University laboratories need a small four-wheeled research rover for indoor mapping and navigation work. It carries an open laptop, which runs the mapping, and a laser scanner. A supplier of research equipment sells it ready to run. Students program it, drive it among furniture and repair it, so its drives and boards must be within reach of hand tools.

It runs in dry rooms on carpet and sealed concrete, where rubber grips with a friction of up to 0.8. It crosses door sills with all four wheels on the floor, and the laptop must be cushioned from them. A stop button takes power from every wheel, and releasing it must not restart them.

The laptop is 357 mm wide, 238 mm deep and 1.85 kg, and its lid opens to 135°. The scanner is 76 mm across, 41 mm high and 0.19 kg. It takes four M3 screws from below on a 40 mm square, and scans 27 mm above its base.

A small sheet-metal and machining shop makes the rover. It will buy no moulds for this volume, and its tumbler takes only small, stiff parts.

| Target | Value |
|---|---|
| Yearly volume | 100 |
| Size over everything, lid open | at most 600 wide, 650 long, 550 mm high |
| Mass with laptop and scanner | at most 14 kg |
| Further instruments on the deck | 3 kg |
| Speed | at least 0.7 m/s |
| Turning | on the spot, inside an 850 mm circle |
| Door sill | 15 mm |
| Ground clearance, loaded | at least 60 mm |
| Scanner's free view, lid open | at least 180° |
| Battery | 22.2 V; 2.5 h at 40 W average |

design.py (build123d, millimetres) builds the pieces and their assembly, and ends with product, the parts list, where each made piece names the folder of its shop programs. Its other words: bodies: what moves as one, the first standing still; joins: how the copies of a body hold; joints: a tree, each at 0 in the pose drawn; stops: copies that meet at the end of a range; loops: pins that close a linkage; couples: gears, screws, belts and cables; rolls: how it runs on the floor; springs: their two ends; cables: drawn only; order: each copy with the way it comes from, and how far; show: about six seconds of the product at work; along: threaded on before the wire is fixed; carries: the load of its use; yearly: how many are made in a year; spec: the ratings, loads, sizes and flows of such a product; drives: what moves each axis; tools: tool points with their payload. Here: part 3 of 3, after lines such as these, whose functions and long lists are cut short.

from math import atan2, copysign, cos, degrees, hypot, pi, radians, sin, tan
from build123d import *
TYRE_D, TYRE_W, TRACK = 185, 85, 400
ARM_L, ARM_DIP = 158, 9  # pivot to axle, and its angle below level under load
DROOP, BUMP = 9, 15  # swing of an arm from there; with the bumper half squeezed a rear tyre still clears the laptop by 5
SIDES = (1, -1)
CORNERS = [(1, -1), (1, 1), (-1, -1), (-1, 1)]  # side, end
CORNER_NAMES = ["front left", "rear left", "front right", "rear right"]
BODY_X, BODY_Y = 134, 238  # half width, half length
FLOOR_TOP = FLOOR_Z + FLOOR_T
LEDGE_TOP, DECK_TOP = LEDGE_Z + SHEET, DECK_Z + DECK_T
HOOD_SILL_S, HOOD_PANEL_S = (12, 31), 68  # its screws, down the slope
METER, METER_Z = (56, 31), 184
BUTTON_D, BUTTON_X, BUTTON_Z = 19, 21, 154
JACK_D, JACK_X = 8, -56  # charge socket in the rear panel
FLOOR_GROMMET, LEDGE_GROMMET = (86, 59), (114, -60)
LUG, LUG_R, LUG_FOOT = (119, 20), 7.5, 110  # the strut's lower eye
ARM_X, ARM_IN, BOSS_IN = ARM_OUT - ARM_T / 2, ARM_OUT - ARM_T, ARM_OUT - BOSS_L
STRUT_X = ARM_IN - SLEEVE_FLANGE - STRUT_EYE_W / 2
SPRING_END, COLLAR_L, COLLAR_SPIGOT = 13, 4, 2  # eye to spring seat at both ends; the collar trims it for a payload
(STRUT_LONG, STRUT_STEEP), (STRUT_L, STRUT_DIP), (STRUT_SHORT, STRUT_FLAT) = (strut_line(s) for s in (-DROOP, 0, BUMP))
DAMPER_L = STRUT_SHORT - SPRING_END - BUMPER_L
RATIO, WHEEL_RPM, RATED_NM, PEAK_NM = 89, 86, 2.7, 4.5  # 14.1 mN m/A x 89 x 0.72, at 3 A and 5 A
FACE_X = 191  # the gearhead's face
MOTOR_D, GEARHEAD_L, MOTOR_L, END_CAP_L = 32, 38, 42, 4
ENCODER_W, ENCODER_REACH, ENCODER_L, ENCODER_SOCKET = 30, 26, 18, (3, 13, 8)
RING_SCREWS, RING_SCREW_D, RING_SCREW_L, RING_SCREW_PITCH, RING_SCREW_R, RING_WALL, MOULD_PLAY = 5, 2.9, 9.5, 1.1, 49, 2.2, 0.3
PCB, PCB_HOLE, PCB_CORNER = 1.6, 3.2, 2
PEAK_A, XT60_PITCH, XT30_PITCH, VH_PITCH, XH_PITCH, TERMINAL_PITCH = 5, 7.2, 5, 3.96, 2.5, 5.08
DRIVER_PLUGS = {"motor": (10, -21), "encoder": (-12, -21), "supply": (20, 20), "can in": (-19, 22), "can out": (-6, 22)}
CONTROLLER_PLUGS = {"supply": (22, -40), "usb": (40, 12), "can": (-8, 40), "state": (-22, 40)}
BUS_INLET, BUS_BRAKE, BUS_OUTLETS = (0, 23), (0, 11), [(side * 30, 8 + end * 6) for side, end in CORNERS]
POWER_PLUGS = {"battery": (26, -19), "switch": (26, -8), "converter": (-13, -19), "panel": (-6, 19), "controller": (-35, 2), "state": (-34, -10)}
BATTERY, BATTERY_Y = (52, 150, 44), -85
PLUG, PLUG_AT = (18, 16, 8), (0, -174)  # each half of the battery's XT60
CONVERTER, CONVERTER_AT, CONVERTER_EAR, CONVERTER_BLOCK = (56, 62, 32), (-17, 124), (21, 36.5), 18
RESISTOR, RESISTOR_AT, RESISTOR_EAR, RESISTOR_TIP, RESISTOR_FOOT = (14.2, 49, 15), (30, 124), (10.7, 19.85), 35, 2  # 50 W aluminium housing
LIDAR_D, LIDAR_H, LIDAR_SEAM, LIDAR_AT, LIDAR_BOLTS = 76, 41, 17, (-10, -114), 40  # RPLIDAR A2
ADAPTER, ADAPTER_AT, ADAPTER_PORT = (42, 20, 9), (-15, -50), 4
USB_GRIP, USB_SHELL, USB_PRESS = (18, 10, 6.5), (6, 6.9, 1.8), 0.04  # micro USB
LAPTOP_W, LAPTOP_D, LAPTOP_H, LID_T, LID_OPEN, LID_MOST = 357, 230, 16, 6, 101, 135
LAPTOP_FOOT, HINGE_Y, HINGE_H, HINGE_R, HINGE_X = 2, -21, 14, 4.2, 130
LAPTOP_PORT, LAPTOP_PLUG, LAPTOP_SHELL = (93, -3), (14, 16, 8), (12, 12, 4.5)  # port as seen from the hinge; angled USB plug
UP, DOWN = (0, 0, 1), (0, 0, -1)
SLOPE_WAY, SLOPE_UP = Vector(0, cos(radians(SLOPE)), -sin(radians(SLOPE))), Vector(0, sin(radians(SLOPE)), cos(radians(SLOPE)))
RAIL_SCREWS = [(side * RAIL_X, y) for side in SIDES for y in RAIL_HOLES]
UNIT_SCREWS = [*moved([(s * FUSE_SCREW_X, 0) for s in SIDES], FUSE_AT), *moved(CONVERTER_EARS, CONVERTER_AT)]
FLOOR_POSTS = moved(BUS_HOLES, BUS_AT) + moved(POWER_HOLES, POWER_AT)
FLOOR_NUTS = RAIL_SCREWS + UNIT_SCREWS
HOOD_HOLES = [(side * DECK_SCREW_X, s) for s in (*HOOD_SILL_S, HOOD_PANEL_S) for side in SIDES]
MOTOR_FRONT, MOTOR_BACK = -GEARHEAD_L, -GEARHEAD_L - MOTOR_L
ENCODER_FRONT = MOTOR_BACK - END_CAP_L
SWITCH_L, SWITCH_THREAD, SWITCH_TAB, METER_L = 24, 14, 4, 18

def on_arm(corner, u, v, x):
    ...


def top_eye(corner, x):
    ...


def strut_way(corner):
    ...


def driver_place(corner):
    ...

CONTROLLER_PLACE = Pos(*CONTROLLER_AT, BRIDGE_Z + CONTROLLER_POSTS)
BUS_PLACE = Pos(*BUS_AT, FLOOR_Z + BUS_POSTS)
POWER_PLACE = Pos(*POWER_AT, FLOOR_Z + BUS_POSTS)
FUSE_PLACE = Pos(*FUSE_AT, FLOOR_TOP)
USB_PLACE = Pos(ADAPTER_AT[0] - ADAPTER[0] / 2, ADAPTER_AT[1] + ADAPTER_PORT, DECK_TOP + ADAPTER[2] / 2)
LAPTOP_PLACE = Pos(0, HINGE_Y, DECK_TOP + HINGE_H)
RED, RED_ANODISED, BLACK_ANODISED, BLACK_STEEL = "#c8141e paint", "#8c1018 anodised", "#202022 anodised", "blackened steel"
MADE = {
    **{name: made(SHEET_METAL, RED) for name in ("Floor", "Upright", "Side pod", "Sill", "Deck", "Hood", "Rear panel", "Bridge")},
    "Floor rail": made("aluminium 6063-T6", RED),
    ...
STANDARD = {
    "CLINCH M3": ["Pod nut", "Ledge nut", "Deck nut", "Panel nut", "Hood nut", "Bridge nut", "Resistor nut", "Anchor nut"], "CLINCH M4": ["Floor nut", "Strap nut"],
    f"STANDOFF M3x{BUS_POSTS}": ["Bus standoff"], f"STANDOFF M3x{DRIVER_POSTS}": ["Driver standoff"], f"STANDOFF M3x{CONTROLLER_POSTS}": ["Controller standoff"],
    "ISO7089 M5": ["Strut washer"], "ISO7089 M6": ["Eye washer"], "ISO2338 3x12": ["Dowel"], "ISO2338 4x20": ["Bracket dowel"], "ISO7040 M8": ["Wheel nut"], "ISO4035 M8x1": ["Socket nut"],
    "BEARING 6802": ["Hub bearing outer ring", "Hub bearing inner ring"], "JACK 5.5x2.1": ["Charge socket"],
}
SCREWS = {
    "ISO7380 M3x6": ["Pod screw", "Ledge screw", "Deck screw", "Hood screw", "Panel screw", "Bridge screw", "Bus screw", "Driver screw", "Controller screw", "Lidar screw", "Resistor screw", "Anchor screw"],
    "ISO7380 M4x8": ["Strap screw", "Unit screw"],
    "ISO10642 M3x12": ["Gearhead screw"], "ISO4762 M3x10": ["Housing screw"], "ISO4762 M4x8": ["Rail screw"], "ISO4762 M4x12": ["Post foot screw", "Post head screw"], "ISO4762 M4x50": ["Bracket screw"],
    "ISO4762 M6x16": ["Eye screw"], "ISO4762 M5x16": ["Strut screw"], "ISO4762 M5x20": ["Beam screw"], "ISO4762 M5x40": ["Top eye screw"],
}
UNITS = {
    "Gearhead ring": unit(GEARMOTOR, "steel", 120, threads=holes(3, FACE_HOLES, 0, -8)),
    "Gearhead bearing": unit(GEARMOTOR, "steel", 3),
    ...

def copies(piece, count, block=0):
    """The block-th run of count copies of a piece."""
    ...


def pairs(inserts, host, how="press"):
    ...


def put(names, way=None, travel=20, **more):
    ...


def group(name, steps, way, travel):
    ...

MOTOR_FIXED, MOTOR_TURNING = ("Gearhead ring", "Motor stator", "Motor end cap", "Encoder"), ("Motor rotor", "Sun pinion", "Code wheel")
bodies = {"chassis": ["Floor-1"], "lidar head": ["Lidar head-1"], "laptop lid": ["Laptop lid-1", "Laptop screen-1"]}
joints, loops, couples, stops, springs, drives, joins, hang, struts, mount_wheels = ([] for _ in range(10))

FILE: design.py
for k, (corner, name) in enumerate(zip(CORNERS, CORNER_NAMES)):
    one = lambda *pieces: [f"{piece}-{k + 1}" for piece in pieces]
    some = lambda piece, count: copies(piece, count, k)
    out, inward, axis, down = (corner[0], 0, 0), (-corner[0], 0, 0), [corner[1], 0, 0], strut_way(corner)
    arm_, wheel_, rotor_, damper_, rod_ = (f"{name} {part}" for part in ("arm", "wheel", "rotor", "damper", "rod"))
    top, low, axle = top_eye(corner, STRUT_X), on_arm(corner, *LUG, STRUT_X), on_arm(corner, ARM_L, 0, TRACK / 2)
    swing_arm = f"{'Swing arm' if corner[0] == corner[1] else 'Mirrored swing arm'}-{k // 2 + 1}"
    coil = f"{'Spring' if corner[1] < 0 else 'Rear spring'}-{k // 2 + 1}"
    bushes, thrusts, dowels, beam_screws = some("Pivot bush", 2), some("Thrust washer", 2), some("Dowel", 4), some("Beam screw", 4)
    outer_rings, inner_rings = some("Hub bearing outer ring", 2), some("Hub bearing inner ring", 2)
    wheel_parts = [*one("Rim", "Tyre", "Tyre foam", "Bead ring"), *some("Ring screw", RING_SCREWS)]

    bodies[arm_] = [swing_arm, *one("Cable tie", "Mount beam", "Motor plate", "Bearing housing", "Strut sleeve", "Strut washer", "Strut screw", *MOTOR_FIXED), *bushes, *dowels,
                    *beam_screws, *outer_rings, *some("Gearhead screw", 4), *some("Housing screw", 4), *some("Gearhead bearing", 2)]
    bodies[wheel_] = [*one("Hub", "Gearhead output", "Bearing spacer", "Hub clip", "Wheel washer", "Wheel nut"), *inner_rings, *wheel_parts]
    bodies[rotor_], bodies[damper_], bodies[rod_] = one(*MOTOR_TURNING), one("Damper body", "Preload collar", "Eye bush"), one("Damper rod", "Bumper")
    # The ground's load moves an arm against its spring; it droops only with the wheel off the ground. The spring lies on no body, as its length changes
    joints += [
        {"name": arm_, "type": "hinge", "on": "chassis", "moves": arm_, "at": list(on_arm(corner, 0, 0, ARM_X)), "axis": axis, "range": [-DROOP, BUMP], "lifted": True, "holds_by": "load"},
        {"name": damper_, "type": "hinge", "on": "chassis", "moves": damper_, "at": list(top), "axis": axis, "range": [STRUT_DIP - STRUT_STEEP, STRUT_DIP - STRUT_FLAT], "lifted": True},
        {"name": rod_, "type": "slide", "on": damper_, "moves": rod_, "at": list(top + down * DAMPER_L), "axis": list(down), "range": [STRUT_SHORT - STRUT_L, STRUT_LONG - STRUT_L], "lifted": True},
        {"name": wheel_, "type": "hinge", "on": arm_, "moves": wheel_, "at": list(axle), "axis": [1, 0, 0]},
        {"name": rotor_, "type": "hinge", "on": arm_, "moves": rotor_, "at": list(on_arm(corner, ARM_L, 0, FACE_X + MOTOR_FRONT)), "axis": [1, 0, 0]},
    ]
    loops += [{"between": [rod_, arm_], "at": list(low), "axis": [1, 0, 0]}]
    couples += [{"follows": rotor_, "drive": wheel_, "ratio": RATIO, "between": one("Sun pinion", "Gearhead output"), "unit": True}]
    stops += [{"joint": arm_, "at": -DROOP, "between": one("Damper rod", "Damper body")}, {"joint": arm_, "at": BUMP, "between": one("Bumper", "Damper body")}]
    springs += [{"copy": coil, "from": [damper_, list(top + down * SPRING_END)], "to": [rod_, list(low - down * SPRING_END)]}]
    drives += [{"joint": wheel_, "by": one("Motor stator", "Motor rotor"), "rated": RATED_NM, "peak": PEAK_NM, "speed": 6 * WHEEL_RPM, "brake": False}]
    joins += [*pairs(bushes, swing_arm), *pairs(dowels, *one("Mount beam")), *pairs(inner_rings, *one("Hub")), [*one("Hub clip", "Hub"), "snap"],
              [*one("Eye bush", "Damper body"), "press"], *pairs(some("Driver standoff", 4), f"Side pod-{k // 2 + 1}"),
              [*one("Cable tie"), swing_arm, "linked"]]  # the tie is drawn tight through two holes

    # Both bearings are pressed on by their inner rings, with the hub standing on its hexagon; their outer rings slide in the housing.
    hub_steps = [put(one("Hub")), put([outer_rings[0], inner_rings[0]], inward, 25), put(one("Bearing spacer"), inward), put(one("Bearing housing"), inward, 25),
                 put([outer_rings[1], inner_rings[1]], inward, 10), put(one("Hub clip"), inward, 5)]
    gearmotor = [*one(*MOTOR_FIXED, *MOTOR_TURNING, "Gearhead output"), *some("Gearhead bearing", 2)]
    drive_steps = [put(one("Motor plate")), put(gearmotor, inward, 30), put(some("Gearhead screw", 4), out), *group(f"{name} hub", hub_steps, out, 20), put(some("Housing screw", 4), out)]
    beam_steps = [put(one("Mount beam")), put(dowels[:2], inward), put(dowels[2:], out)]
    arm_steps = [put(swing_arm), put(bushes[0], out), put(bushes[1], inward), *group(f"{name} beam", beam_steps, out, 20), put(beam_screws[:2], inward, 25),
                 *group(f"{name} drive", drive_steps, out, 120), put(beam_screws[2:], out, 25), put(one("Cable tie"), in_place="tied")]
    hang += [[put(one("Pivot pin"), inward), put(one("Eye washer"), out), put(one("Eye screw"), out), put(thrusts[0], inward, 35),
              *group(f"{name} swing arm", arm_steps, inward, 35), put(thrusts[1], inward)]]
    strut_steps = [put(one("Damper body", "Damper rod", "Bumper")), put(coil, -down, 135), put(one("Preload collar"), -down, 30), put(one("Eye bush"), out), put(one("Strut sleeve"), out)]
    struts += [[*group(f"{name} strut", strut_steps, (0, -corner[1] * down.Z, abs(down.Y)), 40), put(one("Strut post"), out, 35), put(one("Top eye screw"), out, 45),
                put(one("Strut washer"), inward), put(one("Strut screw"), inward)]]
    mount_wheels += [put(wheel_parts, out, 100), put(one("Wheel washer"), out), put(one("Wheel nut"), out)]

walls, sills, suspension = [], [], []
for k, (side, name) in enumerate(zip(SIDES, ("left", "right"))):
    one = lambda *pieces: [f"{piece}-{k + 1}" for piece in pieces]
    some = lambda piece, count: copies(piece, count, k)
    out, inward = (side, 0, 0), (-side, 0, 0)
    hood_nuts = [f"Hood nut-{2 * row + k + 1}" for row in range(len(HOOD_SILL_S))]
    joins += [*pairs(some("Pod nut", 4) + some("Ledge nut", 4), *one("Upright")), *pairs(some("Deck nut", 4) + some("Bridge nut", 2) + one("Anchor nut") + hood_nuts, *one("Sill")),
              [*one("Rail insert", "Floor rail"), "press"], *pairs(some("Bracket dowel", 2), *one("Bracket spacer")), *pairs(some("Strap nut", 2), *one("Battery strap"))]
    pod_steps = [put(one("Side pod")), put(some("Driver standoff", 8), out), put(some("Motor driver", 2), inward, 30), put(some("Driver screw", 8), inward)]
    wall_steps = [put(one("Upright")), put(some("Pod nut", 4), inward, 5), put(some("Ledge nut", 4), DOWN, 5), *group(f"{name} pod", pod_steps, out, 30), put(some("Pod screw", 4), out)]
    walls += group(f"{name} wall", wall_steps, UP, 20)
    sill_steps = [put(one("Sill")), put(some("Deck nut", 4) + some("Bridge nut", 2), DOWN, 5), put(one("Anchor nut"), inward, 5), put(hood_nuts, -SLOPE_UP, 5), *[put("Ledge grommet-1", DOWN, 8)] * (side > 0)]
    sills += group(f"{name} sill", sill_steps, UP, 20)
    core_steps = [put(one("Bracket spacer")), put(some("Bracket dowel", 2), inward), put(one("Inner bracket"), inward)]
    side_steps = [put(one("X bracket")), *hang[2 * k], *hang[2 * k + 1], *group(f"{name} inner bracket", core_steps, inward, 35), *struts[2 * k], *struts[2 * k + 1]]
    suspension += [*group(f"{name} suspension", side_steps, out, 80), put(some("Bracket screw", 4), out, 55)]

BACK, FORWARD = (0, 1, 0), (0, -1, 0)
strap_steps = [[put(f"Battery strap-{k + 1}"), put(copies("Strap nut", 2, k), UP, 5)] for k in (0, 1)]
floor_inserts = copies("Floor nut", len(FLOOR_NUTS)) + copies("Resistor nut", 2) + copies("Bus standoff", len(FLOOR_POSTS))
panel_hood_nuts = copies("Hood nut", 2, len(HOOD_SILL_S))
joins += [*pairs(floor_inserts, "Floor-1"), *pairs(copies("Floor grommet", 4), "Floor-1", "snap"),
          ["Ledge grommet-1", "Sill-1", "snap"], *pairs(copies("Panel nut", 2) + panel_hood_nuts, "Rear panel-1"), ["Voltmeter-1", "Rear panel-1", "snap"],
          *pairs(copies("Controller standoff", 4), "Bridge-1"), ["Supply terminal-1", "Controller-1", "solder"], ["Laptop base-1", "Deck-1", "rests"], ["Battery plug-1", "Floor-1", "rests"],
          ["Fuse-1", "Fuse holder-1", "press"], ["Adapter plug-1", "Lidar adapter-1", "press"], ["Laptop plug-1", "Laptop base-1", "press"],  # spring clips grip their contacts
          ["Battery pad-1", "Battery strap-1", "glue"],
          ["Lidar adapter-1", "Deck-1", "glue"]]  # adhesive tape
joints += [
    {"name": "lidar scan", "type": "hinge", "on": "chassis", "moves": "lidar head", "at": [*LIDAR_AT, DECK_TOP + LIDAR_SEAM], "axis": [0, 0, 1]},
    {"name": "laptop lid", "type": "hinge", "on": "chassis", "moves": "laptop lid", "at": list(LAPTOP_PLACE.position), "axis": [1, 0, 0],
     "range": [-LID_OPEN, LID_MOST - LID_OPEN], "holds_by": ["Laptop lid-1", "Laptop base-1"]},
]
drives += [{"joint": "lidar scan", "by": ["Lidar base-1", "Lidar head-1"], "rated": 0.01, "peak": 0.02, "speed": 3600, "brake": False}]
order = [
    put("Floor-1"), put(floor_inserts, DOWN, 15), put(copies("Floor grommet", 4), DOWN, 10), *walls,
    put(copies("Floor rail", 2), UP, 100), put(copies("Rail screw", len(RAIL_SCREWS)), UP, 35), put(copies("Rail insert", 2), FORWARD),
    put(copies("Backing post", 2), UP, 100), put(copies("Post foot screw", 4), DOWN),
    put(["Fuse holder-1", "Converter-1", "Brake resistor-1", "Bus board-1", "Power board-1"], UP, 100), put("Fuse-1", UP),
    put(copies("Unit screw", len(UNIT_SCREWS)) + copies("Resistor screw", 2) + copies("Bus screw", len(FLOOR_POSTS)), UP),
    *group("rear strap", strap_steps[1], UP, 100), put(copies("Strap screw", 2, 1), DOWN),
    *suspension, *sills, put(copies("Ledge screw", 8) + copies("Post head screw", 4), UP),
    put("Guard sheet-1", UP, 75), *group("bridge", [put("Bridge-1"), put(copies("Controller standoff", 4), DOWN)], UP, 30), put(copies("Bridge screw", 4), UP),
    *group("controller", [put("Controller-1"), put("Supply terminal-1", UP)], UP, 30), put(copies("Controller screw", 4), UP),
    *group("rear panel", [put("Rear panel-1"), put(copies("Panel nut", 2), UP, 5), put(panel_hood_nuts, -SLOPE_UP, 5), put("Voltmeter-1", BACK, 25),
                          put(["Main switch-1", "Main switch cap-1"], BACK, 30), put(["Stop button-1", "Stop button cap-1"], BACK, 30), put(copies("Switch nut", 2), FORWARD, 30),
                          put("Charge socket-1", BACK), put("Socket nut-1", FORWARD)], BACK, 40),
    put(copies("Panel screw", 2), DOWN), put("Hood-1", SLOPE_UP), put(copies("Hood screw", len(HOOD_HOLES)), SLOPE_UP),
    *group("deck", [put("Deck-1"), put(["Lidar base-1", "Lidar head-1"], UP), put(copies("Lidar screw", 4), DOWN), put("Lidar adapter-1", UP), put("Adapter plug-1", (-1, 0, 0))], UP, 20),
    put(copies("Deck screw", 8), UP), put("Battery-1", FORWARD, 240), *group("front strap", [*strap_steps[0], put("Battery pad-1", DOWN, 50)], FORWARD, 110), put(copies("Strap screw", 2), DOWN),
    put(["Battery plug-1", "Battery socket-1"], FORWARD, 80), *mount_wheels, put(["Laptop base-1", "Laptop keys-1", "Laptop lid-1", "Laptop screen-1"], UP, 60),
    put("Laptop plug-1", (1, 0, 0)), put("Laptop strap-1", in_place="tied"), put("Anchor screw-1", (1, 0, 0)), put("Anchor screw-2", (-1, 0, 0)),
]


# ================================================================ harness
def lead(d, finish, *corners, on="chassis", upto=0, sweep=22):
    """A cable that rounds the corners of a way; the first upto corners move with the body named."""
    points = [Vector(*c) if isinstance(c, tuple) else c for c in corners]
    legs = [b - a for a, b in zip(points, points[1:])]
    share = [leg.length / (1 if k in (0, len(legs) - 1) else 2) for k, leg in enumerate(legs)]
    spots = [(0, points[0], legs[0])]
    for k in range(1, len(legs)):
        back = min(share[k - 1], share[k], sweep)
        spots += [(k, points[k] - legs[k - 1].normalized() * back, legs[k - 1]), (k, points[k] + legs[k].normalized() * back, legs[k])]
    spots += [(len(legs), points[-1], legs[-1])]
    spots = [spot for before, spot in zip([None, *spots], spots) if before is None or (spot[1] - before[1]).length > 0.01]
    return {"d": d, "finish": finish, "through": [[on if k < upto else "chassis", list(point), list(way.normalized())] for k, point, way in spots]}


def above(point, z):
    return Vector(point.X, point.Y, z)


def socket(place, spot, height=0, aside=(0, 0)):
    return (place * Pos(spot[0] + aside[0], spot[1] + aside[1], PCB + height)).position


def poles(place, spot, count, pitch):
    """The pins of an upright plug, from pin 1 on."""
    return [socket(place, spot, aside=((k - (count - 1) / 2) * pitch, 0)) for k in range(count)]


def arch(d, finish, start, z, end):
    """A lead from one upright terminal to another, over the height z."""
    return lead(d, finish, start, above(start, z), above(end, z), end)


PLUS, MINUS, SIGNAL = "red plastic", "black plastic", "grey plastic"
HEAVY, MEDIUM, LIGHT = 2.6, 1.8, 1.4  # 2.5, 0.75 and 0.34 mm2
battery_plus, battery_minus = (Vector(x, BATTERY_Y - BATTERY[1] / 2, FLOOR_TOP + 34) for x in (19, 12))
plug_minus, plug_plus, socket_minus, socket_plus = (Vector(side * PLUG[0], PLUG_AT[1] - way * XT60_PITCH / 2, FLOOR_TOP + PLUG[2] / 2) for side in SIDES for way in SIDES)
fuse_out, fuse_in = ((FUSE_PLACE * Pos(x, 0, 16)).position for x in (12, -12))
feed_minus, feed_plus, rail_minus, rail_plus = (Vector(CONVERTER_AT[0] + x, CONVERTER_AT[1] + end * (CONVERTER[1] / 2 + 4), FLOOR_TOP + CONVERTER_BLOCK) for end in SIDES for x in (-8, 8))
dump_front, dump_rear = (Vector(RESISTOR_AT[0], RESISTOR_AT[1] + end * (RESISTOR_TIP - 2), FLOOR_TOP + RESISTOR[2] / 2 + 1) for end in (-1, 1))
switch_in, switch_out, stop_in, stop_out = (Vector(side * (BUTTON_X + way * SWITCH_TAB), BODY_Y - SWITCH_L, BUTTON_Z) for side, way in ((1, 1), (1, -1), (-1, 1), (-1, -1)))
meter_plus, meter_minus = (Vector(x, BODY_Y - METER_L, METER_Z) for x in (-10, 10))
jack_plus, jack_minus = (Vector(JACK_X + x, BODY_Y - 13, BUTTON_Z) for x in (1.5, -1.5))
logic_plus, logic_minus = (socket(CONTROLLER_PLACE, CONTROLLER_PLUGS["supply"], 4, (way * TERMINAL_PITCH / 2, -11)) for way in (-1, 1))
# On every XT plug pin 1 is the minus pole.
(pack_minus, pack_plus), (drive_minus, drive_plus) = (poles(POWER_PLACE, POWER_PLUGS[plug], 2, XT30_PITCH) for plug in ("battery", "converter"))
(loop_back, loop_out), (inlet_minus, inlet_plus) = poles(POWER_PLACE, POWER_PLUGS["switch"], 2, XT60_PITCH), poles(BUS_PLACE, BUS_INLET, 2, XT60_PITCH)
tap_minus, tap_plus = poles(POWER_PLACE, POWER_PLUGS["controller"], 2, XH_PITCH)
brake_pins, panel_pins = poles(BUS_PLACE, BUS_BRAKE, 4, VH_PITCH), poles(POWER_PLACE, POWER_PLUGS["panel"], 6, VH_PITCH)
AHEAD = Vector(0, -16, 0)

# 22.2 V, 12 A: battery, XT60, 15 A fuse, power board, main switch, the board's 16 A drive relay, converter.
# 22.2 V, 0.2 A: main switch, the board's 3 A fuse, then the voltmeter, the controller and the stop circuit.
# 25.2 V, 2 A: charge socket, the board's blocking diode and 3 A fuse, battery. The socket's pin is dead without a charger.
# Stop circuit: stop button (normally closed), then the coils of the drive relay and of a relay that holds both in. Pressing it takes the 12 V from all four drivers.
# Letting it out restarts nothing: the relays pull in again only when the main switch is turned off and on. The state lead tells the controller of button, relays and charger.
# 12 V, 20 A: converter, bus board, a 7.5 A fuse for each of four drivers (3 A rated, 5 A peak). Above 14.5 V the board's chopper puts 14 A into the brake resistor.
# Each driver feeds its motor by a two-core lead and its encoder (5 V, A, B, ground) by a four-core lead. No holding brakes and no fans.
# CAN: controller, front left, rear left, rear right, front right. USB: laptop to the controller, and to the lidar's adapter (5 V, 0.5 A).
# The rear panel is wired on the bench, and hangs on two keyed plugs of the power board.
# Every plug contact takes one wire. The brake resistor has two contacts a pole, whose two wires are soldered to its tag together.
cables = [
    lead(HEAVY, PLUS, battery_plus, (battery_plus.X, plug_plus.Y, battery_plus.Z), (34, plug_plus.Y, 136), (34, plug_plus.Y, plug_plus.Z), plug_plus),
    lead(HEAVY, MINUS, battery_minus, (battery_minus.X, plug_minus.Y, battery_minus.Z), (38, plug_minus.Y, 140), (38, plug_minus.Y, plug_minus.Z), plug_minus),
    lead(HEAVY, PLUS, socket_plus, (-33, socket_plus.Y, socket_plus.Z), (-33, -156, 138), (-33, 4, 138), above(fuse_in, 156), fuse_in, sweep=14),
    lead(HEAVY, MINUS, socket_minus, (-37, socket_minus.Y, socket_minus.Z), (-37, -150, 146), (-37, -4, 152), (14, 40, 174), above(pack_minus, 174), pack_minus, sweep=14),
    arch(HEAVY, PLUS, fuse_out, 170, pack_plus),
    *[lead(HEAVY, PLUS, pin, above(pin, 196), (tab.X + 22, 198, 196), (tab.X + 22, 198, tab.Z + 8), tab + AHEAD, tab, sweep=12) for pin, tab in ((loop_out, switch_in), (loop_back, switch_out))],
    arch(HEAVY, PLUS, drive_plus, 166, feed_plus), arch(HEAVY, MINUS, drive_minus, 166, feed_minus),
    arch(HEAVY, PLUS, rail_plus, 160, inlet_plus), arch(HEAVY, MINUS, rail_minus, 160, inlet_minus),
    *[arch(MEDIUM, PLUS, pin, 164, dump_front) for pin in brake_pins[:2]], *[arch(MEDIUM, MINUS, pin, 156, dump_rear) for pin in brake_pins[2:]],
    *[lead(d, finish, pin, above(pin, z), (tab.X, 184, z), (tab.X, 184, tab.Z), tab, sweep=12) for pin, (d, finish, tab, z) in zip(panel_pins, (
        (MEDIUM, MINUS, jack_minus, 194), (LIGHT, PLUS, stop_out, 198), (LIGHT, PLUS, stop_in, 202), (LIGHT, PLUS, meter_plus, 206), (LIGHT, MINUS, meter_minus, 206), (MEDIUM, PLUS, jack_plus, 212)))],
    lead(LIGHT, PLUS, logic_plus, logic_plus + AHEAD * 0.6, (21, -180, 186), (22, -192, 117), (-18, -218, 116.5), (-44, -204, 118), (-43, -170, 126), (-43, -20, 126), (-42, 16, 156),
         (-42, 150, 164), above(tap_plus, 164), tap_plus),
    lead(LIGHT, MINUS, logic_minus, logic_minus + AHEAD * 0.8, (42, -178, 186), (42, -165, 126), (42, -20, 126), (42, 16, 156), (42, 100, 180), above(tap_minus, 180), tap_minus),
]

for corner, name, outlet in zip(CORNERS, CORNER_NAMES, BUS_OUTLETS):
    side, end = corner
    for way, finish in ((-1, PLUS), (1, MINUS)):
        start, plug = socket(BUS_PLACE, outlet, aside=(VH_PITCH / 2 * way, 0)), socket(driver_place(corner), DRIVER_PLUGS["supply"], aside=(VH_PITCH / 2 * way, 0))
        lane = side * 54 - 2.5 * way
        cables += [lead(MEDIUM, finish, start, above(start, 176 + 2 * way), *[(lane, 16, 184 + 2 * way)] * (end < 0), (lane, plug.Y, plug.Z), plug, sweep=12)]
    # Motor and encoder leads come up in the pod, cross the rail into the tunnel and turn back into sockets that face it.
    motor_root, encoder_x = (ARM_L - MOTOR_D / 2 + 0.3, -3, FACE_X + MOTOR_BACK - END_CAP_L / 2), FACE_X + ENCODER_FRONT - ENCODER_L / 2
    for part, d, way, root in (("motor", 3.2, -1, [motor_root, (motor_root[0] - 16, *motor_root[1:])]),
                               ("encoder", 3, 1, [(ARM_L, ENCODER_REACH - ENCODER_SOCKET[0], encoder_x), (ARM_L, 46, encoder_x), (128, 46, encoder_x - 3), (112, 4, encoder_x)])):
        plug, hole = socket(driver_place(corner), DRIVER_PLUGS[part]), Vector(side * FLOOR_GROMMET[0], end * FLOOR_GROMMET[1] + side * way * 1.6, FLOOR_TOP)
        v, bend_u, turn_y, over, lane = 1.7 * way, 18.3 - 1.7 * way, hole.Y - side * way * 12, 142.5 + 1.7 * way, side * (47 - 3 * way)
        along = [on_arm(corner, *spot) for spot in (*root, (90, v, 108), (64, v, ARM_IN - 2), (bend_u, v, ARM_IN - 2))]
        cables += [lead(d, MINUS, *along, above(along[-1], 84), above(hole, 84), above(hole, over), (side * 66, turn_y, over), (lane, turn_y, over + 2), (lane, plug.Y, plug.Z), plug,
                        on=f"{name} arm", upto=len(along), sweep=10)]

can_in, can_out = ([socket(driver_place(corner), DRIVER_PLUGS[plug]) for corner in CORNERS] for plug in ("can in", "can out"))
can_start, usb = socket(CONTROLLER_PLACE, CONTROLLER_PLUGS["can"], 3, (0, -7)), socket(CONTROLLER_PLACE, CONTROLLER_PLUGS["usb"], 5)
state_in, state_out = socket(CONTROLLER_PLACE, CONTROLLER_PLUGS["state"], 3, (0, -7)), socket(POWER_PLACE, POWER_PLUGS["state"])
inside = lambda plug: Vector(plug.X * 0.72, plug.Y, plug.Z)
PORT_Z, ON_DECK = DECK_TOP + LAPTOP_FOOT + 9, DECK_TOP + 2.1
adapter_left, adapter_right = (USB_PLACE.position + Vector(x, 0, 0) for x in (-USB_GRIP[0], ADAPTER[0]))
laptop_plug = (LAPTOP_PLACE * Pos((LAPTOP_W + LAPTOP_PLUG[0]) / 2, LAPTOP_PORT[0] - LAPTOP_PLUG[1] / 2, LAPTOP_PORT[1])).position
cables += [
    lead(3, SIGNAL, state_in, (state_in.X, 0, state_in.Z), (-30, 120, 190), above(state_out, 190), state_out),
    lead(2.6, SIGNAL, can_start, (can_start.X, -12, can_start.Z), (58, -10, 198), inside(can_in[0]), can_in[0], sweep=14),
    lead(2.6, SIGNAL, can_out[0], inside(can_out[0]), (66, 10, 172), inside(can_in[1]), can_in[1], sweep=14),
    lead(2.6, SIGNAL, can_out[1], inside(can_out[1]), (0, 52, 202), inside(can_in[3]), can_in[3]),
    lead(2.6, SIGNAL, can_out[3], inside(can_out[3]), (-66, -10, 172), inside(can_in[2]), can_in[2], sweep=14),
    lead(4, "black rubber", laptop_plug, (laptop_plug.X, LEDGE_GROMMET[1], laptop_plug.Z), (laptop_plug.X, LEDGE_GROMMET[1], 193), (*LEDGE_GROMMET, 193), (*LEDGE_GROMMET, 226),
         (100, usb.Y, usb.Z), usb, sweep=50),
    lead(3.5, "white plastic", (-LAPTOP_W / 2, 44, PORT_Z), (-212, 44, PORT_Z + 2), (-200, -48, PORT_Z), (-120, -40, ON_DECK + 1), (-80, adapter_left.Y, adapter_left.Z), adapter_left, sweep=40),
    lead(4, "black rubber", (LIDAR_AT[0] + 10, LIDAR_AT[1] + 36.5, DECK_TOP + 5), (28, -56, ON_DECK + 1), (58, -112, ON_DECK), (122, -118, ON_DECK), (144, -62, ON_DECK + 2), (104, -35, ON_DECK + 2),
         (40, -40, ON_DECK + 1), adapter_right, sweep=40),
]

WHEELS, ARMS = ([f"{name} {part}" for name in CORNER_NAMES] for part in ("wheel", "arm"))
product = {
    "name": "Skid-steer mapping rover",
    "yearly": 100,
    "pieces": {
        **{name: {"folder": name.lower().replace(" ", "_"), **piece} for name, piece in MADE.items()},
        **{name: {"bought": size} for size, names in STANDARD.items() for name in names},
        **{name: {"bought": size, "finish": BLACK_STEEL} for size, names in SCREWS.items() for name in names},
        **UNITS,
    },
    "bodies": bodies, "joins": joins, "joints": joints, "loops": loops, "couples": couples, "stops": stops, "springs": springs, "drives": drives,
    "rolls": {"along": list(FORWARD), "wheels": [[wheel, f"Tyre-{k + 1}"] for k, wheel in enumerate(WHEELS)]},
    "tools": [{"on": "Deck-1", "at": [0, 40, DECK_TOP], "payload_kg": 3}],
    "cables": cables,
    "order": order,
    "show": [
        {"move": {"roll": 500, "lidar scan": 1080}, "seconds": 2},
        {"move": {ARMS[0]: BUMP, ARMS[3]: BUMP / 2, "lidar scan": 1440}, "seconds": 0.7},
        {"move": {ARMS[0]: 0, ARMS[3]: 0, ARMS[2]: BUMP, ARMS[1]: BUMP / 2, "lidar scan": 1800}, "seconds": 0.7},
        {"move": {ARMS[2]: 0, ARMS[1]: 0, "lidar scan": 2160}, "seconds": 0.6},
        {"move": {"roll": 0, "lidar scan": 3240}, "seconds": 2},
    ],
    "carries": [{"on": ["Deck-1"], "newtons": 30}],
    "spec": {
        "size": [TRACK + TYRE_W, 557, 477], "volts": 22.2, "watts": 40, "run_hours": 2.5,
        "grams": 11000,
    },
}
